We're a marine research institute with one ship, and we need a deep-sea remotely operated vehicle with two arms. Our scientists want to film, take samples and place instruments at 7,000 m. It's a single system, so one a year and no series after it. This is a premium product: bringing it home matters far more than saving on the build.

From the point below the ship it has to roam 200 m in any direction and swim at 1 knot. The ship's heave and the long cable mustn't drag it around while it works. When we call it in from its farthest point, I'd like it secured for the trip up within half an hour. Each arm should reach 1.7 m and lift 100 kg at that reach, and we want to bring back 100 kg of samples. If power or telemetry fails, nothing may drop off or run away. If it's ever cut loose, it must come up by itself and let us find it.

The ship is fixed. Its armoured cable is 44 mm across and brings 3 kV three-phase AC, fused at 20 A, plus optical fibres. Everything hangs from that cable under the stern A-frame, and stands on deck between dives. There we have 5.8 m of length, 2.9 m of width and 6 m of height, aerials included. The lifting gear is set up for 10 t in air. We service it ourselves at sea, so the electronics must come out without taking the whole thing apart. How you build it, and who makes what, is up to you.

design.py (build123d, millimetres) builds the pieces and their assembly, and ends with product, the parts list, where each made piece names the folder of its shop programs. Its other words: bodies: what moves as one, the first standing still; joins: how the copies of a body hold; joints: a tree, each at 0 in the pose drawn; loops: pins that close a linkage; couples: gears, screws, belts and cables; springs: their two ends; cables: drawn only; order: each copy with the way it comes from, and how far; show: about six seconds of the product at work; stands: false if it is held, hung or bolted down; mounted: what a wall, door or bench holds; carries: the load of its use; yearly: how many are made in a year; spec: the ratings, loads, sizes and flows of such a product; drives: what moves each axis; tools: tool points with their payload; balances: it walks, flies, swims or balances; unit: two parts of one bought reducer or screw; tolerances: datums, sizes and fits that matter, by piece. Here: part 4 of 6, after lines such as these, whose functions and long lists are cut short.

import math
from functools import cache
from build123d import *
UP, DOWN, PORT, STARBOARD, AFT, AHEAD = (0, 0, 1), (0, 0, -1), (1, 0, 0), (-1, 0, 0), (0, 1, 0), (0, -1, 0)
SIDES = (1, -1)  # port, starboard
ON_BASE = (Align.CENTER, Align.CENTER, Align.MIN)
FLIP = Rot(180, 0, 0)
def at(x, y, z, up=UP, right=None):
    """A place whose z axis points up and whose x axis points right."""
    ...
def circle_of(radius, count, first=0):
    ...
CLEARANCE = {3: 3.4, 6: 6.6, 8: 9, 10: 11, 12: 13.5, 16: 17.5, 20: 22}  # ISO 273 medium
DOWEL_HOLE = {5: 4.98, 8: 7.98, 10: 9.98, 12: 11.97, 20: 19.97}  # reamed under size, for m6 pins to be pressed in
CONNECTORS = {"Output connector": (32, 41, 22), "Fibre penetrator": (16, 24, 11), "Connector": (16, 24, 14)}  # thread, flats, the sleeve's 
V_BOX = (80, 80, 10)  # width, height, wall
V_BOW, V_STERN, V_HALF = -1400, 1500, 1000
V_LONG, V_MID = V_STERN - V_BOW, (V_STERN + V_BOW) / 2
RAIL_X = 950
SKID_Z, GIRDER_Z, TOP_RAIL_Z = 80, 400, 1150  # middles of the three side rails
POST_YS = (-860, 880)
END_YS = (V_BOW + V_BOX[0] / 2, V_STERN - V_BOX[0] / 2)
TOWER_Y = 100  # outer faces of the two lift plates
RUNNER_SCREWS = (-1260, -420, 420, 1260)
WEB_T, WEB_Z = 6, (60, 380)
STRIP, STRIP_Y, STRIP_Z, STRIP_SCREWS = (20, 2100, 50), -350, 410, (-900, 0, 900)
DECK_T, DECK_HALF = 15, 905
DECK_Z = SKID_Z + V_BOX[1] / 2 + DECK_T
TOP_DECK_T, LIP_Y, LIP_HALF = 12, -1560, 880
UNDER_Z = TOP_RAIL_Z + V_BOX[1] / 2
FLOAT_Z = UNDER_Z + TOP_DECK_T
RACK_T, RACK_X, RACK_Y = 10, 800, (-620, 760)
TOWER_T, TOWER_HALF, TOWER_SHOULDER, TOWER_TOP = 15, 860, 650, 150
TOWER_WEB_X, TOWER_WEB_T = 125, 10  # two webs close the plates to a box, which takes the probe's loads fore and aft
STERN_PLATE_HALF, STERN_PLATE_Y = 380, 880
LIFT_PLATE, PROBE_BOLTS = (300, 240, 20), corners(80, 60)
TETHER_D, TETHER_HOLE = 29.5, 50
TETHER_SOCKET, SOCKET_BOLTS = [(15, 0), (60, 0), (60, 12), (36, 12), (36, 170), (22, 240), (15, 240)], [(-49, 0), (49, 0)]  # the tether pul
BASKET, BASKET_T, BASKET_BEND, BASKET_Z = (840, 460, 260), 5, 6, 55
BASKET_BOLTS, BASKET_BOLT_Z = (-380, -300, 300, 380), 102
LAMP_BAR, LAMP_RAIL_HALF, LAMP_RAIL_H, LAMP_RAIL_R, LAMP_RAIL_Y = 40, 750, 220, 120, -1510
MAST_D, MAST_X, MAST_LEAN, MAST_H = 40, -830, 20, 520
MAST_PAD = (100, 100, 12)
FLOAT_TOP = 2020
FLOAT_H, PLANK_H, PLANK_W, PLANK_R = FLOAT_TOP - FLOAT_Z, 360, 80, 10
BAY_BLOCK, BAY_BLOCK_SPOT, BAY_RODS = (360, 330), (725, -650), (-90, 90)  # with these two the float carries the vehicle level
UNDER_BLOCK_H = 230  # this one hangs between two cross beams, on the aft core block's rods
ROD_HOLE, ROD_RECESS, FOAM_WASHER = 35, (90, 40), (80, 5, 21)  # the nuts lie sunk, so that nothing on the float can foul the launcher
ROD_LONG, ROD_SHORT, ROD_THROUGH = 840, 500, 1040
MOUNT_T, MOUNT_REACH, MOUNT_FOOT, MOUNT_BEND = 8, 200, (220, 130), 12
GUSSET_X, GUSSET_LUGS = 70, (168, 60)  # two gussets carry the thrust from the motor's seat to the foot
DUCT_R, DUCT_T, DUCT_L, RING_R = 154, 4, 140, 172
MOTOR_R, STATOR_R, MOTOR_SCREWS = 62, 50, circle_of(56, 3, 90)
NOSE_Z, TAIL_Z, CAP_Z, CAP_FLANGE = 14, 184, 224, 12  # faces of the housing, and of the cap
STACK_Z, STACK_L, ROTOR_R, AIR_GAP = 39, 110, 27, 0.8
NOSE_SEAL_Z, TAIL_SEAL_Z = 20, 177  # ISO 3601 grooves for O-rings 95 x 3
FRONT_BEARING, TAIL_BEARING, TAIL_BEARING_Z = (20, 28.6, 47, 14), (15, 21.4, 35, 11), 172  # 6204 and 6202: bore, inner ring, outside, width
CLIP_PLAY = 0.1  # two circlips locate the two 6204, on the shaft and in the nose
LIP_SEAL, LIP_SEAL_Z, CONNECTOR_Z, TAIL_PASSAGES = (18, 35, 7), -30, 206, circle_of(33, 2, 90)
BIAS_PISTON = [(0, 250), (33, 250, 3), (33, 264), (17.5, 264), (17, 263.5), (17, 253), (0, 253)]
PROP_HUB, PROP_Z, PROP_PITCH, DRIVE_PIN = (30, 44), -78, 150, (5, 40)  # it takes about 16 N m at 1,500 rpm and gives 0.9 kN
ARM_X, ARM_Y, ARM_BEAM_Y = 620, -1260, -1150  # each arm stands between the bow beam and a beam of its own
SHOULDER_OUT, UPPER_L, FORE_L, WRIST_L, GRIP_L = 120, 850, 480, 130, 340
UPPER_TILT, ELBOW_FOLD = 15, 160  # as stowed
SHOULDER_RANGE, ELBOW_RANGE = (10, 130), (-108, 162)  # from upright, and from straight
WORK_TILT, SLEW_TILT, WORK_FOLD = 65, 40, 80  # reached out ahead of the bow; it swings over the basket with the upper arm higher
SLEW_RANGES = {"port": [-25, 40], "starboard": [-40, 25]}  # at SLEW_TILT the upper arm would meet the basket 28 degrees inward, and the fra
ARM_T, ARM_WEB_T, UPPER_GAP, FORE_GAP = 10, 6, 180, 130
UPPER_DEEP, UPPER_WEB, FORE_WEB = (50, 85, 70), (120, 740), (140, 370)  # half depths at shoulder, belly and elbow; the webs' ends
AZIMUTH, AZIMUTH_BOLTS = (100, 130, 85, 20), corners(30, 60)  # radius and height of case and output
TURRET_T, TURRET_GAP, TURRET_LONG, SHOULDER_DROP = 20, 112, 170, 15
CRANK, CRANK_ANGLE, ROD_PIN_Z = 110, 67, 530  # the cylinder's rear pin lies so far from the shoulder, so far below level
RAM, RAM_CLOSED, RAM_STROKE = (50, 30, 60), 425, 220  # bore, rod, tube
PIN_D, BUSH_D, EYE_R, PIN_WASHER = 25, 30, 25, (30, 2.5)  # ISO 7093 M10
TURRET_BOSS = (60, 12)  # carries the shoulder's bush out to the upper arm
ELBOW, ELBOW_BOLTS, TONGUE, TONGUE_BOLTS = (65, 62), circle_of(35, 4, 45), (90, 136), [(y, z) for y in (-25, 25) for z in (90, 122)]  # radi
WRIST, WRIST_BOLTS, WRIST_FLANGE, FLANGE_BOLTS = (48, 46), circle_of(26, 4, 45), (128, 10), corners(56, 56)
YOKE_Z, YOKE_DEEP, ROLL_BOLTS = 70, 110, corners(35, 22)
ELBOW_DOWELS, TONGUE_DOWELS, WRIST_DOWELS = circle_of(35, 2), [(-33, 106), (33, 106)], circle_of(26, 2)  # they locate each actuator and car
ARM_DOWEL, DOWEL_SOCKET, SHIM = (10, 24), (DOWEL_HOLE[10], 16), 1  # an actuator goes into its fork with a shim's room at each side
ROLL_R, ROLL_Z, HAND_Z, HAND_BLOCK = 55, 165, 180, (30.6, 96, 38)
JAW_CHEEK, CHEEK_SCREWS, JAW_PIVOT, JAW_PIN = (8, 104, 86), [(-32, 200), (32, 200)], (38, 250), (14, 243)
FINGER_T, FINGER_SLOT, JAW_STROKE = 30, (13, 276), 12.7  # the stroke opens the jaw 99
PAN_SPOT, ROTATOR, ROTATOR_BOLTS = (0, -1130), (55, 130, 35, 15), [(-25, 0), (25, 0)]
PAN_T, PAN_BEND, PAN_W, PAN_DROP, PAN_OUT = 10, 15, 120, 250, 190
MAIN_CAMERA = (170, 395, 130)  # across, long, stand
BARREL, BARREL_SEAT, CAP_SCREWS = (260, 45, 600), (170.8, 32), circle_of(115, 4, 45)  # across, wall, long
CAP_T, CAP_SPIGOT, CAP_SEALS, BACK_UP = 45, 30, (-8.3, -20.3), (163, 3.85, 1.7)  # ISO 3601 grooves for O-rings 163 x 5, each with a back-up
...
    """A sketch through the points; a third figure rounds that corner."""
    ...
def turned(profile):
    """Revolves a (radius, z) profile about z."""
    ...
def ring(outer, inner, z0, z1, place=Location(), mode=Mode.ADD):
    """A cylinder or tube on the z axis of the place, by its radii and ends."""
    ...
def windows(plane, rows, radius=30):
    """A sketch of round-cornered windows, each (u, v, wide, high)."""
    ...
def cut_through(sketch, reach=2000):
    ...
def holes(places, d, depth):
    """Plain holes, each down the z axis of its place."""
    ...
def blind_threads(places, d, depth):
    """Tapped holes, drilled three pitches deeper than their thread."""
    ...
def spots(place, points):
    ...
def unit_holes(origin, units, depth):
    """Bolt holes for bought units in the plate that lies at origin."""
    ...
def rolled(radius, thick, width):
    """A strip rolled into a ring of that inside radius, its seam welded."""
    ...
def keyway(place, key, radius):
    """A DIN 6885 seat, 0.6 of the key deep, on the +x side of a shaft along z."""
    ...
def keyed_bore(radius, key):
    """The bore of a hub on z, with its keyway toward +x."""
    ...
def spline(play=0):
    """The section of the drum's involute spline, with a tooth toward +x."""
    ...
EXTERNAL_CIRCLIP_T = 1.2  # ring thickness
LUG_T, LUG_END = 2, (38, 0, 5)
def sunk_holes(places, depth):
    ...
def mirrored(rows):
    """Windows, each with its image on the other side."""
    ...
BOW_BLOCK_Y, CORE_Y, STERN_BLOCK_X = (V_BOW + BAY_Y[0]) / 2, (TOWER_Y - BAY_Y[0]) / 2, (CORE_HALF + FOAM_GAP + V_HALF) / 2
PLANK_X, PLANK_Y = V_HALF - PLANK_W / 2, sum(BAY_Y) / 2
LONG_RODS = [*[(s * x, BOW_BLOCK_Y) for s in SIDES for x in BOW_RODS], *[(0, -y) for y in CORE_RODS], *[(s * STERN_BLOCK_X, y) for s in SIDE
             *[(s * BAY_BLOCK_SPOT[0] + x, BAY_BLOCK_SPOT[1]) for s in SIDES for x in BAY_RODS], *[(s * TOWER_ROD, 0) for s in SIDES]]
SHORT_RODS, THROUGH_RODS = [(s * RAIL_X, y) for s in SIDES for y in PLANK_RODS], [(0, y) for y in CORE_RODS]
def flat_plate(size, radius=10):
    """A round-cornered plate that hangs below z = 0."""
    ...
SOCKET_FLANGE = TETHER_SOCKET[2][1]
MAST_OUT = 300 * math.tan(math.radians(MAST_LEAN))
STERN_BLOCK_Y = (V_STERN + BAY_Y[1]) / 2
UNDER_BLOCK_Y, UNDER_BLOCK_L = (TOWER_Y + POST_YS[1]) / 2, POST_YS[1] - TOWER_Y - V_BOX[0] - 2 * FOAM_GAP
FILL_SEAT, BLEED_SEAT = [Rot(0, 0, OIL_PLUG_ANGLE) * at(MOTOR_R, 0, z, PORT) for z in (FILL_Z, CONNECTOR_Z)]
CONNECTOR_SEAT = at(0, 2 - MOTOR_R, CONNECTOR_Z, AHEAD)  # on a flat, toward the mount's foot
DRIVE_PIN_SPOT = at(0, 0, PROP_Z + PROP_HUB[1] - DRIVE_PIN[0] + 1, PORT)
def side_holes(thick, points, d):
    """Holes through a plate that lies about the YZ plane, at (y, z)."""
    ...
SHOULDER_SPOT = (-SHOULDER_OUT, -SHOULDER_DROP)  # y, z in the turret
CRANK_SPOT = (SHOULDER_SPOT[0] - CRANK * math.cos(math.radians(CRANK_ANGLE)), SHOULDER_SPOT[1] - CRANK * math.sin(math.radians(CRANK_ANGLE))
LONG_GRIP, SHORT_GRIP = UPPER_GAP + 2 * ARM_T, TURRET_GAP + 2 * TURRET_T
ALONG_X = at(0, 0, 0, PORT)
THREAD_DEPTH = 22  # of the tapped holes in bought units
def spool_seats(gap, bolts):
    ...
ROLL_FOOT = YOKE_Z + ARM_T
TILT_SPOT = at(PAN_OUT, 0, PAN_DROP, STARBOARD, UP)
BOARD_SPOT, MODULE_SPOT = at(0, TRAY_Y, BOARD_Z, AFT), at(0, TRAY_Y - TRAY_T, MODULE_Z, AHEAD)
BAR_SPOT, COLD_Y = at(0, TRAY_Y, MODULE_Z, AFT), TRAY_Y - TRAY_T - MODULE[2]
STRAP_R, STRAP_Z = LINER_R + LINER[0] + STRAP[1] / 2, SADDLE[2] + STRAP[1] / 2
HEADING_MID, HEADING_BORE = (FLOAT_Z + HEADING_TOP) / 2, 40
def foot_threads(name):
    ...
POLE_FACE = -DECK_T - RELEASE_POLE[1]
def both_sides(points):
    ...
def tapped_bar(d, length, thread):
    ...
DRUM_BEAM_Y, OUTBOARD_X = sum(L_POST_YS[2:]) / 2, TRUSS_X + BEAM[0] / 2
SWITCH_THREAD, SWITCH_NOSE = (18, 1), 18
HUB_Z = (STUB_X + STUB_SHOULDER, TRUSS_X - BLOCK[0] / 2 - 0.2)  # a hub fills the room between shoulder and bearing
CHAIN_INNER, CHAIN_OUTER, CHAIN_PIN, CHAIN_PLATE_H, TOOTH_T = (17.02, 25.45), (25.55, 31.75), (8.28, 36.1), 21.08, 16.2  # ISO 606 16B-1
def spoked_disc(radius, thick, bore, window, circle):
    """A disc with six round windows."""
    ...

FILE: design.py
def make_wound_tether():
    with BuildPart() as turns:
        ring(WOUND_R - LAYER_RISE, DRUM_R, 0, DRUM_W)
        ring(WOUND_R, DRUM_R, 0, (DRUM_W + TETHER_D) / 2)
    return turns.part


def make_drum_stub():
    with BuildPart() as stub:
        turned(STUB)
        holes(spots(Pos(0, 0, STUB_FLANGE), STUB_BOLTS), CLEARANCE[16], STUB_FLANGE)
        holes(spots(Pos(0, 0, STUB_FLANGE), STUB_DOWELS), DOWEL_HOLE[STUB_DOWEL[0]], STUB_FLANGE)
        keyway(Pos(0, 0, STUB_KEY_Z), STUB_KEY, STUB_R)
        with BuildSketch(Plane.XY.offset(SPLINE_Z[0])) as gaps:
            Circle(STUB_R + 1)
            add(spline(), mode=Mode.SUBTRACT)
        extrude(gaps.sketch, SPLINE_Z[1] - SPLINE_Z[0], mode=Mode.SUBTRACT)
    return stub.part


THRUST_COLLAR = [(STUB_R + r, z) for r, z in ((0.1, 0), (15, 0), (15, HUB_Z[1] - HUB_Z[0]), (0.1, HUB_Z[1] - HUB_Z[0]))]


def make_thrust_collar():
    return turned_piece(THRUST_COLLAR)


def make_pillow_block():
    thick, long, high = BLOCK
    with BuildPart() as block:
        Box(thick, long, BLOCK_FOOT, align=ON_BASE)
        Box(thick, 190, high, align=ON_BASE)
        ring(95, 0, -thick / 2, thick / 2, Pos(0, 0, high) * ALONG_X)
        side_holes(thick, [(0, high)], 2 * STUB_R + 0.1)
        holes([Pos(0, s * BLOCK_BOLT_Y, BLOCK_FOOT) for s in SIDES], CLEARANCE[20], BLOCK_FOOT)
    return block.part


DRIVE_X, SWIVEL_SEAT = OUTBOARD_X + DRIVE_PAD[0] + DRIVE_PLATE_T, SWIVEL[1] - 0.02  # the face of each unit's flange; the bore that a bearing is pressed into
DRIVE_FACE, SLIP_RING_FACE = at(DRIVE_X, DRUM_Y, DRUM_Z, PORT) * Rot(0, 0, TORQUE_TILT), at(-DRIVE_X, DRUM_Y, DRUM_Z, STARBOARD)
ARM_EYE = (DRIVE_FACE * Pos(TORQUE_ARM, 0, -DRIVE_PLATE_T / 2)).position
LUG_EYE, TIE_EYE = ARM_EYE - Vector(0, 0, TORQUE_LINK[0]), (SLIP_RING_FACE * Pos(*SLIP_RING_BOLTS[0])).position


def make_drive_plate():
    """It lies under z = 0, about the drum's axis, with its eye along x."""
    flank = math.degrees(math.acos((DRIVE_PLATE_R - TORQUE_EYE_R) / TORQUE_ARM))
    (root,), (tip,) = circle_of(DRIVE_PLATE_R, 1, flank), circle_of(TORQUE_EYE_R, 1, flank)
    with BuildPart() as plate:
        with BuildSketch():
            with BuildLine():
                ThreePointArc(root, (-DRIVE_PLATE_R, 0), (root[0], -root[1]))
                ThreePointArc((TORQUE_ARM + tip[0], tip[1]), (TORQUE_ARM + TORQUE_EYE_R, 0), (TORQUE_ARM + tip[0], -tip[1]))
                for s in SIDES:
                    Line((root[0], s * root[1]), (TORQUE_ARM + tip[0], s * tip[1]))
            make_face()
        extrude(amount=DRIVE_PLATE_T, dir=DOWN)
        for points, d in (([(0, 0)], DRIVE_PLATE_BORE), (DRIVE_BOLTS, 16), ([(TORQUE_ARM, 0)], SWIVEL_SEAT), (TORQUE_CLAMPS, CLEARANCE[6])):
            holes(spots(Location(), points), d, DRIVE_PLATE_T)
    return plate.part


def make_torque_lug():
    """It lies under z = 0, with its eye at the origin and its foot toward -y."""
    foot = DRUM_BEAM_Z - BEAM[1] / 2 + 10 - LUG_EYE.Z
    with BuildPart() as lug:
        extrude(outline(Plane.XY, both_sides([(TORQUE_LUG_W / 2, foot, 10), (TORQUE_LUG_W / 2, TORQUE_EYE_R, 55)])), DRIVE_PLATE_T, dir=DOWN)
        holes([Location()], SWIVEL_SEAT, DRIVE_PLATE_T)
    return lug.part


def make_torque_link():
    centres, wide, thick = TORQUE_LINK
    with BuildPart() as link:
        with BuildSketch():
            SlotCenterToCenter(centres, wide, rotation=90)
        extrude(amount=thick / 2, both=True)
        holes([Pos(0, s * centres / 2, thick / 2) for s in SIDES], LINK_HOLE, thick)
    return link.part


def make_swivel_bearing():
    """Ball and ring are drawn as one"""
    bore, outside, ball, wide = SWIVEL
    with BuildPart() as bearing:
        ring(outside / 2, bore / 2, -wide / 2, wide / 2)
        ring(0.64 * bore, bore / 2, -ball / 2, ball / 2)
    return bearing.part


def make_tie_link():
    """Its eyes lie along z, the second toward -y; their balls are drawn fast"""
    (bore, eye, wide), centres = TIE_LINK, DRUM_Z - DRUM_BEAM_Z
    with BuildPart() as link:
        ring(7, 0, 0, centres, at(0, 0, 0, AHEAD))
        for place in (Location(), Pos(0, -centres)):
            ring(eye / 2, 0, 2.5 - wide / 2, wide / 2 - 2.5, place)
            ring(0.75 * bore, 0, -wide / 2, wide / 2, place)
            holes([place * Pos(0, 0, wide / 2)], bore, wide)
    return link.part


# Units on a shaft's end: flange radius and thickness, the body's steps as radius and height, the hollow hub's radius and length
WINCH_DRIVE, SLIP_RING, SHEAVE_MOTOR = ((205, 22), [(160, 190), (120, 260), (75, 360)], (90, 100)), ((205, 22), [(100, 300), (40, 340)], (90, 100)), ((85, 15), [(55, 230)], (35, 75))


def make_shaft_unit(sizes, bolts, thread):
    (radius, thick), body, (hub, long) = sizes
    with BuildPart() as case:
        for r, high in [(radius, thick), *body]:
            ring(r, 0, 0, high)
        ring(hub + 0.05, 0, 0, long + 0.1, mode=Mode.SUBTRACT)
        holes(spots(Pos(0, 0, thick), bolts), CLEARANCE[thread], thick)
    return case.part


def make_hollow_hub(sizes, bore):
    hub, long = sizes[2]
    with BuildPart() as output:
        ring(hub, 0, 0.5, long)
        cut_through(bore)
    return output.part


def hub_screws(unit):
    return [Rot(0, 0, angle) * at(unit[2][0], 0, HUB_SCREW_Z, PORT) for angle in HUB_SCREW_ANGLES]


def make_drum_hub(unit):
    """A splined hub, with a collar that is centred on the plain stub."""
    radius = unit[2][0]
    with BuildPart() as hub:
        add(make_hollow_hub(unit, spline(play=0.1)))
        ring(radius, STUB_R + 0.15, -HUB_COLLAR, 0.5)
        holes(hub_screws(unit), 10, radius - STUB_R + 1)
    return hub.part


def make_sprocket(shaft_r, key):
    """A tooth gap and the keyway point along +x."""
    seat, tip = 0.505 * ROLLER_D, PITCH_R + 0.35 * ROLLER_D
    with BuildPart() as sprocket:
        with BuildSketch():
            Circle(tip)
            with PolarLocations(PITCH_R, TEETH):
                Circle(seat, mode=Mode.SUBTRACT)
                Polygon((-2.5, -seat + 0.4), (seat, -1.5 * seat), (seat, 1.5 * seat), (-2.5, seat - 0.4), align=None, mode=Mode.SUBTRACT)
        extrude(amount=TOOTH_T / 2, both=True)
        ring(shaft_r + 20, 0, HUB_Z[0] + CHAIN_X, HUB_Z[1] + CHAIN_X)
        cut_through(keyed_bore(shaft_r, key))
    return sprocket.part


def chain_links():
    """Where each link's middle lies, clockwise from the top of the drum's sprocket."""
    pins = []
    for k in range(CHAIN_LINKS // 2):  # the slack is spread over the joints of each run
        pins.append(Vector(k * CHAIN_SPAN / CHAIN_RUN, PITCH_R) if k < CHAIN_RUN else Vector(CHAIN_SPAN, 0) + Vector(0, PITCH_R).rotate(Axis.Z, (CHAIN_RUN - k) * 360 / TEETH))
    pins += [Vector(CHAIN_SPAN, 0) - pin for pin in pins]
    return [Location((p + q) / 2, (0, 0, math.degrees(math.atan2(q.Y - p.Y, q.X - p.X)))) for p, q in zip(pins, pins[1:] + pins[:1])]


def chain_link(outer):
    """An inner link with its rollers, or an outer link with its pins."""
    inside, outside = CHAIN_OUTER if outer else CHAIN_INNER
    with BuildPart() as link:
        with BuildSketch():
            SlotCenterToCenter(CHAIN_PITCH, CHAIN_PLATE_H)
        extrude(amount=outside / 2, both=True)
        Box(3 * CHAIN_PITCH, CHAIN_PLATE_H, inside, mode=Mode.SUBTRACT)
        with GridLocations(CHAIN_PITCH, 0, 2, 1):
            if outer:
                Cylinder(CHAIN_PIN[0] / 2, CHAIN_PIN[1])
            else:
                Cylinder(ROLLER_D / 2, inside)
                Hole(CHAIN_PIN[0] / 2 + 0.08)
    return link.part.solid()


def make_chain():
    links = chain_link(outer=False), chain_link(outer=True)
    return Part(Compound([links[k % 2].moved(place) for k, place in enumerate(chain_links())]).wrapped)


# ======== Level wind and sheaves ========
SCREW_R, NUT_FLANGE, NUT_FLANGE_L, BUSH_FLANGE = 35, 15, 160, 15  # screw and nut keep the carriage upright against the tether's side pull


def bush_seat(y, z, shaft):
    side_holes(SPINE_T, [(y, z)], shaft + 2 * BUSH_WALL)
    side_holes(SPINE_T, [(y + u, z + v) for u, v in BUSH_BOLTS], 10)


def make_wind_plate():
    aft = L_POST_YS[2] - POST[1] / 2 - WIND_Y
    with BuildPart() as plate:
        extrude(outline(Plane.YZ, [(aft, -200, 3), (aft, 200, 3), (-95, 200, 60), (-95, -200, 60)]), SPINE_T / 2, both=True)
        bush_seat(0, 0, SHAFT_D)
        Box(SPINE_T, aft, SHAFT_D + 2, align=(Align.CENTER, Align.MAX, Align.CENTER), mode=Mode.SUBTRACT)  # the screw goes in from ahead
        side_holes(SPINE_T, [(0, s * BAR_OFFSET) for s in SIDES], CLEARANCE[16])
    return plate.part


def make_guide_bar():
    return tapped_bar(BAR_D, 2 * WIND_X, 16)


def make_carriage():
    wide, _, high = CARRIAGE
    with BuildPart() as carriage:
        Box(*CARRIAGE)
        with BuildSketch(Plane.YZ) as slots:
            with Locations(*[(0, s * BAR_OFFSET) for s in SIDES]):
                SlotOverall(BAR_SLOT[1], BAR_SLOT[0], rotation=90)
        cut_through(slots.sketch)
        side_holes(wide, [(0, 0)], NUT_D + 0.1)
        blind_threads([at(wide / 2, y, z, PORT) for y, z in NUT_BOLTS], 10, 25)
        blind_threads(spots(Pos(0, 0, high / 2), ROLLER_SCREWS), 10, 38)
    return carriage.part


def make_roller_plate():
    with BuildPart() as plate:
        flat_plate(ROLLER_PLATE)
        sunk_holes(spots(Location(), ROLLER_SCREWS), ROLLER_PLATE[2])
        holes([Pos(*spot) for spot in mirrored(ROLLER_SPOTS)], 16, ROLLER_PLATE[2])
    return plate.part


def make_lead_screw():
    """Its crossed grooves lie inside this outline."""
    end = WIND_X + SPINE_T + NUT_FLANGE
    with BuildPart() as screw:
        ring(SHAFT_D / 2, 0, -end, end)
        ring(SCREW_R, 0, -HUB_Z[1], HUB_Z[0])
        keyway(Pos(0, 0, STUB_X + STUB_KEY_Z), SHAFT_KEY, SHAFT_D / 2)
    return screw.part


def make_lead_nut():
    half = CARRIAGE[0] / 2
    with BuildPart() as nut:
        ring(NUT_D / 2, 0, -half, half)
        extrude(windows(Plane.XY.offset(half), [(0, 0, NUT_D + 6, NUT_FLANGE_L)]), NUT_FLANGE)
        Hole(SCREW_R + 0.05)
        holes(spots(Pos(0, 0, half + NUT_FLANGE), NUT_BOLTS), CLEARANCE[10], NUT_FLANGE)
    return nut.part


def turned_piece(profile):
    with BuildPart() as piece:
        turned(profile)
    return piece.part


def make_guide_roller():
    return turned_piece(GUIDE_ROLLER)


def make_roller_post():
    return turned_piece(ROLLER_POST)


def bush_profile(shaft):
    bore, seat = shaft / 2 + 0.1, shaft / 2 + BUSH_WALL - 0.1
    return [(bore, -19), (bore + 0.5, -19.5), (seat - 1, -19.5), (seat, -18.5), (seat, 0), (85, 0), (85, BUSH_FLANGE), (bore + 1, BUSH_FLANGE), (bore, BUSH_FLANGE - 1)]


def make_flange_bush(shaft):
    with BuildPart() as bush:
        turned(bush_profile(shaft))
        holes(spots(Pos(0, 0, BUSH_FLANGE), BUSH_BOLTS), CLEARANCE[10], BUSH_FLANGE)
    return bush.part


def make_spine_plate():
    with BuildPart() as plate:
        extrude(outline(Plane.YZ, SPINE), SPINE_T / 2, both=True)
        cut_through(windows(Plane.YZ, SPINE_WINDOWS, 100))
        for sheave in (EXIT_SHEAVE, NOSE_SHEAVE):
            bush_seat(*sheave, SHEAVE_JOURNAL)
    return plate.part


def make_sheave_cheek():
    with BuildPart() as cheek:
        spoked_disc(SHEAVE_CHEEK_R, SHEAVE_T, SHEAVE_HUB[3][0] + 0.1, 150, 190)
    return cheek.part


def make_sheave_rim():
    return rolled(RIM_R - SHEAVE_T, SHEAVE_T, SHEAVE_GAP)


def make_sheave_liner():
    flank = math.radians(GROOVE_FLANK)
    apex = SHEAVE_R - GROOVE_R / math.sin(flank)
    half = (SHEAVE_CHEEK_R - apex) * math.tan(flank)
    with BuildPart() as liner:
        ring(LINER_TOP, RIM_R, -SHEAVE_GAP / 2, SHEAVE_GAP / 2)
        revolve(outline(Plane.XZ, [(apex, 0, GROOVE_R), (SHEAVE_CHEEK_R, -half), (SHEAVE_CHEEK_R, half)]), Axis.Z, mode=Mode.SUBTRACT)
    return liner.part


def make_pinch_bracket():
    with BuildPart() as bracket:
        extrude(outline(Plane.YZ, PINCH_BRACKET), SPINE_T / 2, both=True)
        unit_holes(Pos(PINCH_X + SPINE_T / 2, 0), [("Tensioner", PINCH_SPOT)], SPINE_T)
    return bracket.part


def make_sheave_guard():
    across, long = SHEAVE_GUARD
    with BuildPart() as guard:
        Cylinder(across / 2, long, align=ON_BASE)
    return guard.part


PINCH_AXLE = Pos(0, -PINCH_ARM, PINCH_X)  # the roller's middle, from the tensioner's foot


def make_tensioner():
    """Its arm rides on rubber cords inside the body, and gives a millimetre or two; it is drawn fast"""
    half = PINCH_ROLLER[1] / 2 + 0.5
    with BuildPart() as tensioner:
        ring(65, 0, 0, 25)
        ring(39, 0, 25, PINCH_X - 52)
        with BuildSketch(Plane.XY.offset(PINCH_X - 52)):
            with Locations((0, -PINCH_ARM / 2)):
                SlotCenterToCenter(PINCH_ARM, 60, rotation=90)
        extrude(amount=12)
        for radius, z0, z1 in ((16, -40, -half), (10, -half, half), (16, half, half + 8)):
            ring(radius, 0, z0, z1, PINCH_AXLE)
        foot_threads("Tensioner")
    return tensioner.part


def make_pinch_roller():
    across, wide = PINCH_ROLLER
    with BuildPart() as roller:
        ring(across / 2, 10.05, -wide / 2, wide / 2)
        fillet(roller.edges().filter_by(GeomType.CIRCLE).group_by(SortBy.RADIUS)[-1], 4)
    return roller.part


SHEAVE_PIN_SPOT = at(0, 0, SHEAVE_PIN_Z, AFT)


def make_sheave_hub():
    with BuildPart() as hub:
        turned(SHEAVE_HUB)
        with Locations(SHEAVE_PIN_SPOT):
            Hole(DOWEL_HOLE[SHEAVE_PIN[0]] / 2)
    return hub.part


def make_sheave_shaft():
    with BuildPart() as shaft:
        turned(SHEAVE_SHAFT)
        with Locations(SHEAVE_PIN_SPOT):
            Hole(DOWEL_HOLE[SHEAVE_PIN[0]] / 2)
        keyway(Pos(0, 0, SHEAVE_KEY_Z), SHAFT_KEY, SHAFT_D / 2)
    return shaft.part


# ======== Putting it together ========
PLACES, BODIES, JOINS = {}, {"launcher": []}, []  # the copies of each piece, the copies of each body, what is joined
JOINTS, DRIVES, LOOPS, SPRINGS, TOOLS = [], [], [], [], []
HERE = Location()
BOLT_LENGTHS = (16, 20, 25, 30, 35, 40, 45, 50, 55, 60)


def listed(vector):
    return [round(v, 4) for v in vector]


class Bench:
    """A sub-assembly: its place in the product, the body that it moves with, and the steps that build it."""

    def __init__(self, name, place, body):
        self.name, self.place, self.body, self.steps = name, place, body, []

    def aside(self, name, spot=HERE, body=None):
        """A sub-assembly of this one."""
        return Bench(f"{self.name} {name}", self.place * spot, body or self.body)

    def point(self, *p):
        return listed((self.place * Pos(*p)).position)

    def vector(self, v):
        return (self.place * Pos(*v)).position - self.place.position

    def copy(self, kind, spot=HERE, body=None):
        PLACES.setdefault(kind, []).append(self.place * spot)
        name = f"{kind}-{len(PLACES[kind])}"
        BODIES.setdefault(body or self.body, []).append(name)
        return name

    def step(self, names, *moves, **words):
        """The moves lead from the place outward."""
        ways = [self.vector(move) for move in moves]
        if len(ways) > 1:
            words["path"] = [listed(way) for way in ways]
        elif ways and self.steps:
            words.update({"from": listed(ways[0].normalized()), "travel": round(ways[0].length)})
        self.steps.append({"put": names, **words})
        return names

    def put(self, kind, spot=HERE, *moves, body=None, **joins):
        name = self.copy(kind, spot, body)
        self.step([name], *moves)
        JOINS.extend([name, other, how] for how, others in joins.items() for other in others)
        return name

    def pair(self, fixed, moving, spot, bodies, *moves):
        """The two parts of a bought unit, each on its body."""
        return self.step([self.copy(kind, spot, body) for kind, body in zip((fixed, moving), bodies)], *moves)

    def fit(self, group, *moves, **words):
        self.steps.append({"group": group.name, "steps": group.steps})
        self.step(["@" + group.name], *moves, **words)

    def fasten(self, kind, seats, body=None, more=0, then=()):
        """Screws or nuts, each of which comes down the z axis of its seat."""
        travel, rows = int(kind.partition("x")[2] or 15) + 10 + more, {}
        for seat in seats:
            rows.setdefault(tuple(listed(Plane(seat).z_dir)), []).append(self.copy(kind, seat, body))
        for way, names in rows.items():
            self.step(names, Vector(way) * travel, *then)

    def bolt_through(self, d, length, grip, seats, nuts_by=()):
        self.fasten(f"Bolt M{d}x{length}", seats)
        self.fasten(f"Nut M{d}", [seat * Pos(0, 0, -grip) * FLIP for seat in seats], then=nuts_by)

    def bolt_foot(self, name, place, thick, body=None, then=()):
        """Bolts from behind a plate of that thickness into a unit's tapped foot."""
        d, feet = FEET[name]
        length = max(n for n in BOLT_LENGTHS if n <= thick + min(2 * d + 1, THREAD_DEPTH - 2))
        self.fasten(f"Bolt M{d}x{length}", [place * Pos(x, y, -thick) * FLIP for x, y in feet], body, then=then)

    def with_port(self, name, place, size):
        return [self.copy(name, place), self.copy(f"{name} port", place * at(0, -size[1] / 2, size[2], AHEAD))]

    def mount(self, units, thick, *moves, bolts_by=()):
        """Bought units on a plate; each comes square to it, unless moves are given."""
        for name, place in units:
            names = self.with_port(name, place, LOOKING[name]) if name in LOOKING else [self.copy(name, place)]
            self.step(names, *(moves or [Plane(place).z_dir * 15]))
            self.bolt_foot(name, place, thick, then=bolts_by)

    def earth(self, places):
        for place in places:
            self.put("Earth lug", place, dz(20))
            self.fasten("Bolt M10x16", [place * Pos(0, 0, LUG_T)])

    def joint(self, name, kind, on, moves, axis, **words):
        JOINTS.append({"name": name, "type": kind, "on": on, "moves": moves, "at": self.point(0, 0, 0), "axis": listed(self.vector(axis)), **words})


def drive(joint, by, rated, peak, speed, **words):
    DRIVES.append({"joint": joint, "by": by, "rated": rated, "peak": peak, "speed": speed, **words})


def dx(n):
    return (n, 0, 0)


def dy(n):
    return (0, n, 0)


def dz(n):
    return (0, 0, n)


LOOKING = {"Lamp": LAMP, "Camera": CAMERA}


def thruster(parent, name, place):
    """A thruster on its mount, ready to be bolted in."""
    whole = parent.aside(name, place)
    nose = whole.put("Thruster nose")
    whole.put("O-ring 95x3", Pos(0, 0, NOSE_SEAL_Z), dz(30))
    rotor, wide = whole.aside("rotor", body=name), FRONT_BEARING[3]
    shaft = rotor.put("Thruster shaft")

    def bearing(bench, size, z, way):
        inner, _ = bench.pair(f"Bearing {size} inner ring", f"Bearing {size} outer ring", Pos(0, 0, z), (name, parent.body), dz(way))
        JOINS.append([inner, shaft, "press"])

    for z in (0, -wide):
        bearing(rotor, "6204", z, -120)
    rotor.put("Shaft circlip", Pos(0, 0, -wide - CLIP_PLAY - EXTERNAL_CIRCLIP_T), dz(-100))
    whole.fit(rotor, dz(140))
    whole.put("Bore circlip", Pos(0, 0, wide + CLIP_PLAY), dz(190))
    magnets = whole.put("Thruster rotor", Pos(0, 0, STACK_Z - 1), dz(160), body=name, glue=[shaft])
    bearing(whole, "6202", TAIL_BEARING_Z, 30)
    motor = whole.aside("housing")
    housing = motor.put("Thruster housing")
    stator = motor.put("Thruster stator", Pos(0, 0, STACK_Z), dz(-160), glue=[housing])
    whole.fit(motor, dz(190))
    whole.put("Wave washer", Pos(0, 0, TAIL_BEARING_Z + TAIL_BEARING[3]), dz(30))
    tail = whole.aside("tail")
    tail.put("Thruster tail")
    tail.put("O-ring 95x3", Pos(0, 0, TAIL_SEAL_Z), dz(-30))
    tail.put("Connector", CONNECTOR_SEAT, dy(-30))
    whole.fit(tail, dz(30))
    whole.put("Diaphragm", Pos(0, 0, CAP_Z), dz(30))
    whole.put("Bias piston", HERE, dz(30))
    whole.put("Bias spring", Pos(0, 0, BIAS_PISTON[-1][1]), dz(30))
    whole.put("Thruster cap", HERE, dz(80))
    whole.fasten("Cap screw M6x65", spots(Pos(0, 0, CAP_Z + CAP_FLANGE), MOTOR_SCREWS))
    whole.put("Lip seal", Pos(0, 0, LIP_SEAL_Z), dz(-80), press=[nose])
    whole.step([whole.copy("Fill valve", FILL_SEAT), whole.copy("Oil plug", BLEED_SEAT)], Plane(FILL_SEAT).z_dir * 20)
    whole.put("Dowel 5x40", DRIVE_PIN_SPOT * Pos(0, 0, -DRIVE_PIN[1] / 2), dx(50), body=name, press=[shaft])
    guard = whole.aside("mount")
    mount = guard.put("Thruster mount")
    guard.put("Duct", Pos(0, 0, -MOUNT_T - DUCT_L), dz(-50), weld=[mount])
    for s in SIDES:
        guard.put("Mount gusset", Pos(s * GUSSET_X, 0), (0, 40, 40), weld=[mount])
    whole.fit(guard, dz(-240))
    whole.fasten("Cap screw M6x35", [Pos(x, y, -MOUNT_T) * FLIP for x, y in MOTOR_SCREWS])
    whole.put("Propeller", Pos(0, 0, PROP_Z), dz(-120), body=name)
    whole.fasten("Lock nut M10", [Pos(0, 0, PROP_Z) * FLIP], name)
    whole.joint(name, "hinge", parent.body, name, UP)
    drive(name, [stator, magnets], 16, 30, 9000)
    return whole


def fit_thruster(parent, name, place, *moves):
    parent.fit(thruster(parent, name, place), *moves)
    parent.fasten("Bolt M12x20", [place * seat * Pos(0, 0, MOUNT_T) for seat in MOUNT_SEATS], more=MOUNT_REACH + MOTOR_R)


HOUSINGS, TRAYS = [], []  # the place of each one's connector cap and tray, for the cables

def fit_housing(parent, place, *bolts_by, then=()):
    """A one-atmosphere housing with its electronics, strapped into two saddles."""
    lying = place * at(0, 0, SADDLE_AXIS, AHEAD)
    whole = parent.aside(f"housing {len(HOUSINGS) + 1}", lying)
    barrel = whole.put("Housing barrel")
    for kind, end, travel in (("Connector cap", HERE, 560), ("Blind cap", FLIP, 50)):
        cap = whole.aside(kind.lower(), end * Pos(0, 0, BARREL[2] / 2))
        cap.put(kind)
        for z in CAP_SEALS:
            cap.put("O-ring 163x5", Pos(0, 0, z), dz(-40))
            cap.put("Back-up ring", Pos(0, 0, z - 5), dz(-40))
        if kind == "Connector cap":
            HOUSINGS.append(cap)
            cap.step([cap.copy(name, spot) for name, spot in zip(CONNECTORS, spots(Pos(0, 0, CAP_T), CAP_CONNECTORS))], dz(30))
            tray = cap.aside("tray", Pos(0, 0, -CAP_SPIGOT))
            TRAYS.append(tray)
            tray.put("Tray")
            tray.put("Electronics module", MODULE_SPOT, dy(-20))
            plate = tray.put("Cold plate", Pos(0, 0, MODULE_Z), dy(-20))
            tray.put("Gap pad", Pos(0, 0, MODULE_Z), dy(-40), glue=[plate])
            tray.put("Plunger bar", BAR_SPOT, dy(20))
            tray.fasten("Cap screw M6x90", spots(BAR_SPOT * Pos(0, 0, PLUNGER_BAR[2]), MODULE_SCREWS))
            tray.step([tray.copy("Spring plunger", spot) for spot in spots(BAR_SPOT, PLUNGER_SPOTS)], dy(30))
            tray.step([tray.copy("Standoff", spot) for spot in spots(BOARD_SPOT, BOARD_HOLES)], dy(20))
            tray.put("Switch board", BOARD_SPOT * Pos(0, 0, STANDOFF_H), dy(30))
            tray.fasten("Pan screw M3x6", spots(BOARD_SPOT * Pos(0, 0, STANDOFF_H + BOARD[2]), BOARD_HOLES))
            cap.fit(tray, dz(-30))
            cap.fasten("Bolt M6x16", [Pos(x, y, -CAP_SPIGOT - TRAY_T) * FLIP for x, y in TRAY_SCREWS])
        whole.fit(cap, Plane(end).z_dir * travel)
        whole.fasten("Cap screw M10x60", spots(end * Pos(0, 0, BARREL[2] / 2 + CAP_T), CAP_SCREWS))
    cradles = [place * Pos(0, y) for y in SADDLE_YS]
    parent.step([parent.copy("Saddle", spot) for spot in cradles], dz(30))
    parent.fit(whole, dz(120), *then)
    for spot in cradles:
        parent.put("Strap", spot, dz(170), glue=[parent.put("Strap liner", spot * Pos(0, 0, SADDLE_AXIS), dz(140))])
    parent.fasten("Bolt M10x160", [spot * Pos(s * SADDLE_BOLT_X, 0, STRAP_Z + STRAP[1] / 2) for spot in cradles for s in SIDES], then=bolts_by)


def fit_pin(bench, kind, spot, grip, body):
    """An arm pin along x, kept by a washer and a screw in its end."""
    end = spot * ALONG_X * Pos(0, 0, grip / 2 + 0.3)
    bench.put(kind, spot * ALONG_X * Pos(0, 0, -grip / 2), dx(-grip - 5), body=body)
    bench.put("Pin washer", end, dx(20), body=body)
    bench.fasten("Button screw M10x20", [end * Pos(0, 0, PIN_WASHER[1])], body)


def fit_in_fork(bench, spot, plates, actuator, shim, gap, bolts, dowels, way, body=None):
    """What holds an actuator between two plates: a shim at each side, the screws, and the dowels."""
    bench.step([bench.copy(shim, spot * Pos(s * (gap - SHIM) / 2, 0), body) for s in SIDES], way)
    bench.fasten("Button screw M10x25", [spot * seat for seat in spool_seats(gap + 2 * ARM_T, bolts)], body)
    for s, plate in zip(SIDES, plates):
        for y, z in dowels:
            seat = spot * at(s * (gap / 2 + ARM_T - ARM_DOWEL[1]), y, z, (s, 0, 0))
            bench.put("Hard dowel 10x24", seat, Plane(seat).z_dir * 35, body=body, press=[plate, actuator])


def hand(parent, name, spot):
    """The yoke, with the roll motor and the jaw; and the yoke's two cheeks."""
    yoke = parent.aside("hand", spot, f"{name} yoke")
    base = yoke.put("Yoke base", Pos(0, 0, ROLL_FOOT))
    fork = [yoke.put("Yoke cheek", Pos(s * (FORE_GAP + ARM_T) / 2, 0), dz(-40), weld=[base]) for s in SIDES]
    body, piston_body = f"{name} hand", f"{name} piston"
    case, output, piston = yoke.step([yoke.copy("Roll case"), yoke.copy("Roll output", body=body), yoke.copy("Jaw piston", body=piston_body)], dz(40))
    yoke.fasten("Bolt M8x25", [Pos(x, y, YOKE_Z) * FLIP for x, y in ROLL_BOLTS])
    for s, which in zip(SIDES, "AB"):
        finger = yoke.aside(f"finger {which}", Rot(0, 0, 90 - 90 * s), f"{name} finger {which}")
        finger.steps = yoke.steps
        claw = finger.put("Finger", HERE, dy(70))
        for e in SIDES:
            finger.put("Finger bush", at(e * FINGER_T / 2, *JAW_PIVOT, (e, 0, 0)), dx(e * 20), press=[claw])
        finger.put("Hard dowel 8x30", at(-FINGER_T / 2, *JAW_PIN, PORT), dx(40), press=[claw])
        finger.aside("pivot", Pos(0, *JAW_PIVOT)).joint(finger.body, "hinge", body, finger.body, STARBOARD, range=[-1, 31])
        LOOPS.append({"between": [piston_body, finger.body], "type": "slot", "at": finger.point(0, *JAW_PIN), "axis": listed(finger.vector(PORT)), "along": listed(finger.vector(AFT))})
    cheeks = []
    for s in SIDES:
        cheeks.append(yoke.put("Jaw cheek", Pos(s * (HAND_BLOCK[0] + JAW_CHEEK[0]) / 2, 0), dx(s * 30), body=body))
        yoke.fasten("Bolt M8x20", [at(s * (HAND_BLOCK[0] / 2 + JAW_CHEEK[0]), y, z, (s, 0, 0)) for y, z in CHEEK_SCREWS], body)
    for s in SIDES:
        yoke.put("Hard dowel 12x45", at(-22.5, s * JAW_PIVOT[0], JAW_PIVOT[1], PORT), dx(55), body=body, press=cheeks)
    yoke.joint(f"{name} roll", "hinge", yoke.body, body, UP)
    yoke.aside("piston", Pos(0, 0, HAND_Z)).joint(f"{name} jaw", "slide", body, piston_body, UP, range=[0, JAW_STROKE])
    drive(f"{name} roll", [case, output], 140, 170, 210)
    drive(f"{name} jaw", [output, piston], 26000, 32000, 8)
    TOOLS.append({"on": output, "at": yoke.point(0, 0, GRIP_L), "payload_kg": 122})
    return yoke, fork


def reached_out(name, *joints, tilt=WORK_TILT):
    """The stowed arm leaves the bow before its joints have their whole range."""
    pose = {"shoulder": tilt - UPPER_TILT, "elbow": WORK_FOLD - ELBOW_FOLD, "yaw": 90 if name == "port" else -90}
    return {f"{name} {joint}": pose[joint] for joint in joints}


def forearm(parent, name, spot):
    """The forearm, with the elbow and wrist actuators and the hand; and the elbow's output."""
    link = parent.aside("forearm", spot, f"{name} forearm")
    sides = [link.put("Forearm side", Pos((FORE_GAP + ARM_T) / 2, 0))]
    webs = [link.put("Forearm web", at(0, s * FORE_WEB_Y, sum(FORE_WEB) / 2, (0, s, 0)), dx(-40), weld=sides) for s in SIDES]
    sides = [*sides, link.put("Forearm side", Pos(-(FORE_GAP + ARM_T) / 2, 0), dx(-40), weld=webs)]
    elbow = link.step([link.copy("Elbow case"), link.copy("Elbow output", Rot(-ELBOW_FOLD, 0, 0), parent.body)], dz(-90))
    fit_in_fork(link, HERE, sides, elbow[0], "Tongue shim", FORE_GAP, TONGUE_BOLTS, TONGUE_DOWELS, dy(110))
    drive(f"{name} elbow", elbow, 1400, 1700, 40)
    pitch, yaw = Pos(0, 0, FORE_L), Pos(0, 0, FORE_L + WRIST_L) * Rot(0, 0, 90)
    wrist = f"{name} wrist"
    pitch_unit = link.pair("Wrist case", "Wrist output", pitch, (wrist, link.body), dz(110))
    fit_in_fork(link, pitch, sides, pitch_unit[1], "Wrist shim", FORE_GAP, WRIST_BOLTS, WRIST_DOWELS, dy(110))
    flange = link.aside("flange", HERE, wrist)
    flange.steps = link.steps
    yaw_unit = link.pair("Wrist case", "Wrist output", yaw * FLIP, (wrist, f"{name} yoke"), dz(40))
    flange.bolt_through(8, 30, 2 * WRIST_FLANGE[1], spots(pitch * Pos(0, 0, WRIST_L / 2 + WRIST_FLANGE[1]), FLANGE_BOLTS))
    yoke, fork = hand(link, name, yaw)
    link.fit(yoke, dz(110))
    fit_in_fork(link, yaw, fork, yaw_unit[1], "Wrist shim", FORE_GAP, WRIST_BOLTS, WRIST_DOWELS, dx(110), yoke.body)
    link.aside("pitch", pitch).joint(f"{name} pitch", "hinge", link.body, wrist, PORT, range=[-90, 90], after=reached_out(name, "elbow", "shoulder"))
    link.aside("yaw", yaw).joint(f"{name} yaw", "hinge", wrist, f"{name} yoke", PORT, range=[-90, 90], after=reached_out(name, "elbow", "shoulder"))
    drive(f"{name} pitch", pitch_unit, 680, 800, 60)
    drive(f"{name} yaw", yaw_unit, 680, 800, 60)
    return link, elbow[1]


FORE_WEB_Y, UPPER_WEB_YS = 42, (34, 66)  # two webs close each link to a box against twist; the upper arm's lie behind the cylinder
ARMS = []  # the links of each arm, for the hoses


def arm(parent, name, base):
    """A seven-function hydraulic arm, stowed."""
    whole = parent.aside(name, base)
    turret_body, upper_body, barrel_body, rod_body = [f"{name} {part}" for part in ("turret", "upper arm", "ram", "ram rod")]
    azimuth = whole.pair("Azimuth case", "Azimuth output", HERE, (parent.body, turret_body))
    top = Pos(0, 0, AZIMUTH[1] + AZIMUTH[3])
    turret = whole.aside("turret", top, turret_body)
    floor = turret.put("Turret base")
    cheeks = [turret.put("Turret cheek", Pos(s * (TURRET_GAP + TURRET_T) / 2, 0), dx(s * 40), weld=[floor]) for s in SIDES]
    for s, cheek in zip(SIDES, cheeks):
        seat = at(s * SHORT_GRIP / 2, *SHOULDER_SPOT, (s, 0, 0))
        boss = turret.put("Turret boss", seat, dx(s * 30), weld=[cheek])
        turret.put("Arm bush", seat * Pos(0, 0, TURRET_BOSS[1]) * FLIP, dx(s * 40), glue=[cheek, boss])
    whole.fit(turret, dz(40))
    whole.fasten("Bolt M12x35", spots(top * Pos(0, 0, TURRET_T), AZIMUTH_BOLTS), turret_body)
    shoulder, crank = top * Pos(0, *SHOULDER_SPOT) * Rot(UPPER_TILT, 0, 0), top * Pos(0, *CRANK_SPOT)
    eye = shoulder * Pos(0, 0, ROD_PIN_Z)
    reach = eye.position - crank.position
    ram = at(*crank.position, reach, PORT)
    cylinder = whole.step([whole.copy("Ram barrel", ram, barrel_body), whole.copy("Ram rod", ram * Pos(0, 0, reach.length - RAM_CLOSED), rod_body)], dy(-80))
    fit_pin(whole, "Short arm pin", crank, SHORT_GRIP, turret_body)
    upper = whole.aside("upper arm", shoulder, upper_body)
    sides = [upper.put("Upper arm side", Pos((UPPER_GAP + ARM_T) / 2, 0))]
    webs = [upper.put("Upper arm web", at(0, y, sum(UPPER_WEB) / 2, AFT), dx(-40), weld=sides) for y in UPPER_WEB_YS]
    sides = [*sides, upper.put("Upper arm side", Pos(-(UPPER_GAP + ARM_T) / 2, 0), dx(-40), weld=webs)]
    elbow = Pos(0, 0, UPPER_L)
    fore, elbow_output = forearm(upper, name, elbow * Rot(ELBOW_FOLD, 0, 0))
    upper.fit(fore, dy(-160))
    fit_in_fork(upper, elbow, sides, elbow_output, "Elbow shim", UPPER_GAP, ELBOW_BOLTS, ELBOW_DOWELS, dz(140))
    whole.fit(upper, Plane(shoulder).z_dir * 200)
    for spot in (shoulder, eye):
        fit_pin(whole, "Long arm pin", Pos(spot.position), LONG_GRIP, upper_body)
    # Shoulder and elbow have the arm's own ranges. Float, frame and basket leave it less in some poses, and the controller keeps it clear of them
    turret.joint(f"{name} azimuth", "hinge", parent.body, turret_body, UP, range=SLEW_RANGES[name], after=reached_out(name, "elbow", "shoulder", tilt=SLEW_TILT))
    upper.joint(f"{name} shoulder", "hinge", turret_body, upper_body, PORT, range=[end - UPPER_TILT for end in SHOULDER_RANGE], after=reached_out(name, "elbow"))
    fore.joint(f"{name} elbow", "hinge", upper_body, fore.body, PORT, range=[end - ELBOW_FOLD for end in ELBOW_RANGE], after=reached_out(name, "shoulder", "yaw"))
    barrel = whole.aside("ram", ram)
    barrel.joint(barrel_body, "hinge", turret_body, barrel_body, PORT, range=[-6, 118])
    barrel.joint(rod_body, "slide", barrel_body, rod_body, UP, range=[round(RAM_CLOSED - reach.length + n, 1) for n in (0, RAM_STROKE)])
    LOOPS.append({"between": [rod_body, upper_body], "at": upper.point(0, 0, ROD_PIN_Z), "axis": listed(upper.vector(PORT))})
    drive(f"{name} azimuth", azimuth, 1200, 1500, 30)
    drive(f"{name} shoulder", cylinder, 3400, 4300, 30)  # with the cylinder's lever near its longest; it shortens toward the ends of the range
    ARMS.append((name, whole, turret, barrel, upper, fore))
    return whole


def camera_head(parent):
    """The main camera on its pan and tilt units."""
    head = parent.aside("camera head", PAN_BASE * Rot(0, 0, 180))
    reach = Pos(0, 0, ROTATOR[1] + ROTATOR[3])
    pan = head.pair("Rotator case", "Rotator output", HERE, (parent.body, "pan"))
    head.put("Pan bracket", reach, dz(30), body="pan")
    head.fasten("Bolt M8x20", spots(reach * Pos(0, 0, PAN_T), ROTATOR_BOLTS), "pan")
    tilt = head.pair("Rotator case", "Rotator output", reach * TILT_SPOT, ("pan", "tilt"), dx(-30))
    head.bolt_foot("Rotator case", reach * TILT_SPOT, PAN_T, "pan")
    foot = reach * TILT_SPOT * reach
    camera = head.aside("camera", foot, "tilt")
    head.step(camera.with_port("Main camera", HERE, MAIN_CAMERA), dx(-30))
    head.fasten("Bolt M8x20", spots(foot * Pos(0, 0, PAN_T), ROTATOR_BOLTS), "tilt")
    head.joint("pan", "hinge", parent.body, "pan", UP, range=[-90, 90])
    camera.joint("tilt", "hinge", "pan", "tilt", UP, range=[-90, 90])
    for joint, unit in (("pan", pan), ("tilt", tilt)):
        drive(joint, unit, 40, 60, 30, brake=True)  # what holds it is its self-locking worm
    return head


def weld_vehicle_frame(v):
    """TIG-welded in a jig, then painted."""
    skids = [v.put("Skid rail", Pos(RAIL_X, V_MID, SKID_Z))]
    beams = [v.put(kind, Pos(0, y, SKID_Z), dx(-50), weld=skids) for kind, ys in (("Bow beam", END_YS[:1]), ("Cross beam", (ARM_BEAM_Y, 0)), ("Light beam", (*POST_YS, END_YS[1]))) for y in ys]
    skids.append(v.put("Skid rail", Pos(-RAIL_X, V_MID, SKID_Z), dx(-50), weld=beams))
    deck = v.put("Deck", Pos(0, 0, DECK_Z), dz(50), weld=beams)
    rails = []
    for s, skid in zip(SIDES, skids):
        studs = [v.put("Girder stud", Pos(s * RAIL_X, y, (SKID_Z + GIRDER_Z) / 2), dz(50), weld=[skid]) for y in (*END_YS, *POST_YS)]
        girder = v.put("Girder rail", Pos(s * RAIL_X, V_MID, GIRDER_Z), dz(50), weld=studs)
        v.put("Skid web", Pos(s * (RAIL_X + (V_BOX[0] + WEB_T) / 2), 0), dx(s * 50), weld=[skid, girder])
        posts = [v.put("Frame post", Pos(s * RAIL_X, y, (GIRDER_Z + TOP_RAIL_Z) / 2), dz(50), weld=[girder]) for y in POST_YS]
        v.put("Bow bar", Pos(s * RAIL_X, 0), (0, -40, 40), weld=[girder, posts[0]])
        rails.append(v.put("Top rail", Pos(s * RAIL_X, V_MID, TOP_RAIL_Z), dz(50), weld=posts))
    racks = [v.put("Side rack", Pos(s * (RACK_X - RACK_T / 2), 0), dz(50), weld=[deck]) for s in SIDES]
    beams = [v.put(kind, Pos(0, y, TOP_RAIL_Z), dz(100), weld=rails + racks * (abs(y) == TOWER_Y))
             for kind, ys in (("Cross beam", (-TOWER_Y, TOWER_Y, POST_YS[1])), ("Light beam", (*END_YS, POST_YS[0]))) for y in ys]
    deck = v.put("Top deck", Pos(0, 0, FLOAT_Z), dz(50), weld=rails + beams)
    towers = [v.put("Tower plate", Pos(0, s * (TOWER_Y - TOWER_T / 2), FLOAT_Z), dz(50), weld=[deck]) for s in SIDES]
    webs = [v.put("Tower web", Pos(s * TOWER_WEB_X, 0, FLOAT_Z), dx(s * 750), weld=[deck, *towers]) for s in SIDES]
    v.put("Lift plate", Pos(0, 0, PROBE_Z), dz(50), weld=towers + webs)
    stern = v.put("Stern plate", Pos(0, STERN_PLATE_Y - TOWER_T / 2, FLOAT_Z), dz(50), weld=[deck])
    v.put("Heading post", Pos(0, HEADING_Y, HEADING_MID), dz(50), weld=[deck, stern])
    v.put("Lamp rail", Pos(0, LAMP_RAIL_Y, FLOAT_Z), dz(50), weld=[deck])
    mast = v.put("Strobe mast", Pos(MAST_X, LAMP_RAIL_Y, FLOAT_Z), dz(50), weld=[deck])
    v.put("Mast pad", MAST_TOP, dz(50), weld=[mast])
    for _, place in RECOVERY_UNITS:
        v.put("Mast pad", place, dz(50), weld=[stern])


MAST_TOP = Pos(MAST_X - MAST_OUT, LAMP_RAIL_Y, FLOAT_Z + MAST_H + MAST_PAD[2])
ON_DECK = {"Transformer": 1800, "Pump unit": 1100, "Termination box": -1200, "Valve pack": -1000}  # how far each is slid along y
THRUSTER_NAMES = [f"{side} {place} thruster" for place in ("fore drive", "aft drive") for side in ("port", "starboard")]
LIFT_NAMES = [*[f"{side} {place} lift thruster" for side in ("port", "starboard") for place in ("fore", "mid")], "port aft lift thruster", "starboard aft lift thruster"]


def fit_float(v):
    """Foam blocks on tie rods with wide washers."""
    middle, seam, sunk = FLOAT_Z + FLOAT_H / 2, FLOAT_Z + PLANK_H, FLOAT_TOP - ROD_RECESS[1]
    for s in SIDES:
        v.put("Core block", Pos(0, s * CORE_Y, middle) * Rot(0, 0, 90 - 90 * s), dy(s * 25), dz(900))
        v.put("Tower block", Pos(0, 0, FLOAT_Z) * Rot(0, 0, 90 - 90 * s), dz(900))
    for s in SIDES:
        over = Rot(0, 90 - 90 * s, 0)
        v.put("Bow block", Pos(0, BOW_BLOCK_Y, middle) * over, dz(900))
        v.put("Bay block", Pos(s * BAY_BLOCK_SPOT[0], BAY_BLOCK_SPOT[1], middle), dz(900))
        v.put("Lower stern block", Pos(s * STERN_BLOCK_X, STERN_BLOCK_Y, (FLOAT_Z + seam) / 2), dz(900))
        v.put("Stern block", Pos(s * STERN_BLOCK_X, STERN_BLOCK_Y, (seam + FLOAT_TOP) / 2), dz(900))
        v.put("Side plank", Pos(s * PLANK_X, PLANK_Y, (FLOAT_Z + seam) / 2) * over, dx(s * 100))
    v.put("Under block", Pos(0, UNDER_BLOCK_Y, UNDER_Z - UNDER_BLOCK_H / 2), dz(-450), dy(1400))
    hung = UNDER_Z - UNDER_BLOCK_H + ROD_RECESS[1] - FOAM_WASHER[1]
    v.step([v.copy("Foam washer", Pos(x, y, hung)) for x, y in THROUGH_RODS], dz(-60))
    for rods, length, under, top in ((LONG_RODS, ROD_LONG, UNDER_Z, sunk), (THROUGH_RODS, ROD_THROUGH, hung, sunk), (SHORT_RODS, ROD_SHORT, UNDER_Z - V_BOX[1], seam)):
        seat = top + FOAM_WASHER[1]
        v.step([v.copy("Foam washer", Pos(x, y, top)) for x, y in rods], dz(60))
        v.fasten(f"Tie rod M20x{length}", [Pos(x, y, (under + seat + length) / 2) for x, y in rods])
        v.fasten("Nut M20", [Pos(x, y, seat) for x, y in rods], more=30)
        for x, y in rods:
            v.fasten("Nut M20", [Pos(x, y, under) * FLIP], more=150)


def vehicle():
    v = Bench("vehicle", HERE, "vehicle")
    weld_vehicle_frame(v)
    v.mount(DECK_ANODES, DECK_T)
    v.earth(DECK_EARTHS)
    for s in SIDES:
        runner, strip = Pos(s * RAIL_X, V_MID), Pos(s * (RAIL_X + (V_BOX[0] + STRIP[0]) / 2), STRIP_Y, STRIP_Z) * Rot(0, 0, 90 - 90 * s)
        v.step([v.copy("Runner", runner * Rot(0, 0, turn)) for turn in (0, 180)], dz(-50))
        v.fasten("Sunk screw M10x55", [runner * Pos(0, y) * FLIP for y in RUNNER_SCREWS])
        v.put("Rub strip", strip, dx(s * 50))
        v.fasten("Sunk screw M10x35", [strip * at(STRIP[0] / 2, y, 0, PORT) for y in STRIP_SCREWS])
    probe = v.aside("probe", Pos(0, 0, PROBE_Z))
    head = probe.put("Probe", HERE, dz(50), weld=[probe.put("Probe foot")])
    probe.put("Lock ring", HERE, dz(80), weld=[head])
    v.fit(probe, dz(50))
    v.put("Bend limiter", Pos(0, 0, PROBE_Z), dz(70), glue=[head])
    v.bolt_through(20, 70, PROBE_FLANGE + LIFT_PLATE[2], spots(Pos(0, 0, PROBE_Z + PROBE_FLANGE), PROBE_BOLTS), [dz(-450)])
    washer = at(0, HEADING_Y - V_BOX[1] / 2, HEADING_Z, AHEAD)
    v.put("Heading pin", at(0, HEADING_Y + V_BOX[1] / 2, HEADING_Z, AFT), dy(100))
    v.put("Foam washer", washer, dy(-20))
    v.fasten("Bolt M20x40", [washer * Pos(0, 0, FOAM_WASHER[1])])
    socket = Pos(0, 0, FLOAT_TOP) * FLIP
    v.put("Tether socket", socket, dz(-350), dy(-400))  # it is potted on the tether once that is led through the probe
    v.fasten("Bolt M8x25", spots(socket * Pos(0, 0, SOCKET_FLANGE), SOCKET_BOLTS), more=400)
    for name, place in zip(LIFT_NAMES, LIFT_THRUSTERS):
        fit_thruster(v, name, place, *[dz(100), dy(120)] * ("aft" in name), dz(400))
    v.mount(RAIL_LAMPS, LAMP_BAR)
    v.mount([("Strobe", MAST_TOP)], MAST_PAD[2])
    for name, place in STANDING_UNITS:
        v.mount([(name, place)], TOP_DECK_T, bolts_by=[dz(-150), dy(math.copysign(500, place.position.Y))])
    v.mount(HANGING_UNITS, TOP_DECK_T, dz(-120))
    v.fit(camera_head(v), dz(-100))
    v.bolt_foot("Rotator case", PAN_BASE, TOP_DECK_T)
    fit_float(v)
    v.mount(RECOVERY_UNITS, MAST_PAD[2], bolts_by=[dy(700)])
    for name, place in zip(THRUSTER_NAMES, DRIVE_THRUSTERS):
        fit_thruster(v, name, place, dz(-300))
    for s in SIDES:
        v.mount(RACK_UNITS[s], RACK_T, dx(s * 250))
    v.mount(DECK_COMPENSATORS, DECK_T, dz(10), dy(1500))
    v.mount([DECK_GYRO], DECK_T, dz(50), dy(-1200))
    v.mount([DECK_RELEASE], DECK_T, dz(60), dy(1100))
    for place in DECK_HOUSINGS[:2]:
        fit_housing(v, place)
    for unit in DECK_UNITS:
        v.mount([unit], DECK_T, dz(10), dy(ON_DECK[unit[0]]))
    v.put("Drop weight", DECK_RELEASE[1] * Pos(0, 0, POLE_FACE), dz(-120), magnet=["Weight release-1"])  # it covers one of the pump's bolts
    fit_housing(v, DECK_HOUSINGS[2], dz(170), dy(-800))
    for name, base in zip(("port", "starboard"), ARM_BASES):
        v.fit(arm(v, name, base), dz(10), dy(-800))
        v.bolt_foot("Azimuth case", base, DECK_T)
    basket = v.aside("basket", Pos(0, V_BOW, BASKET_Z))
    tub = basket.put("Basket")
    for s in SIDES:
        basket.put("Basket end", Pos(s * (BASKET[0] - BASKET_T) / 2, 0), dx(s * 50), weld=[tub])
    v.fit(basket, dy(-500))
    v.fasten("Bolt M10x16", [at(x, V_BOW - BASKET_T, BASKET_BOLT_Z, AHEAD) for x in BASKET_BOLTS], then=[dz(300)])
    return v


VEE_Y = L_POST_YS[2] + (BEAM[0] + VEE_T) / 2
HEADING_SWITCH = at(HEADING_PIN[4][0] + HEADING_GAP + SWITCH_NOSE, VEE_Y + (VEE_T + SWITCH_LUG[0]) / 2, HEADING_Z + HAUL / 2, PORT)


def weld_knee(f, place, side, post, rail, bearer):
    """It is lapped on the post's forward face, and ends under the roof rail or the fin's bearer."""
    spot, out = place * at(-side * (PANEL_POST[0] + KNEE_T) / 2, 0, 0, PORT, DOWN), Plane(place).z_dir * 100
    if place.position.Y > BEARER_Y:
        f.put("Aft knee", spot, out, weld=[post, bearer])
    else:
        knee = f.put("Knee", spot, out, weld=[post, rail])
        f.put("Roof tab", place * at(0, ROOF_Z, -ROOF_TAB_IN, AFT), dz(50), weld=[knee])
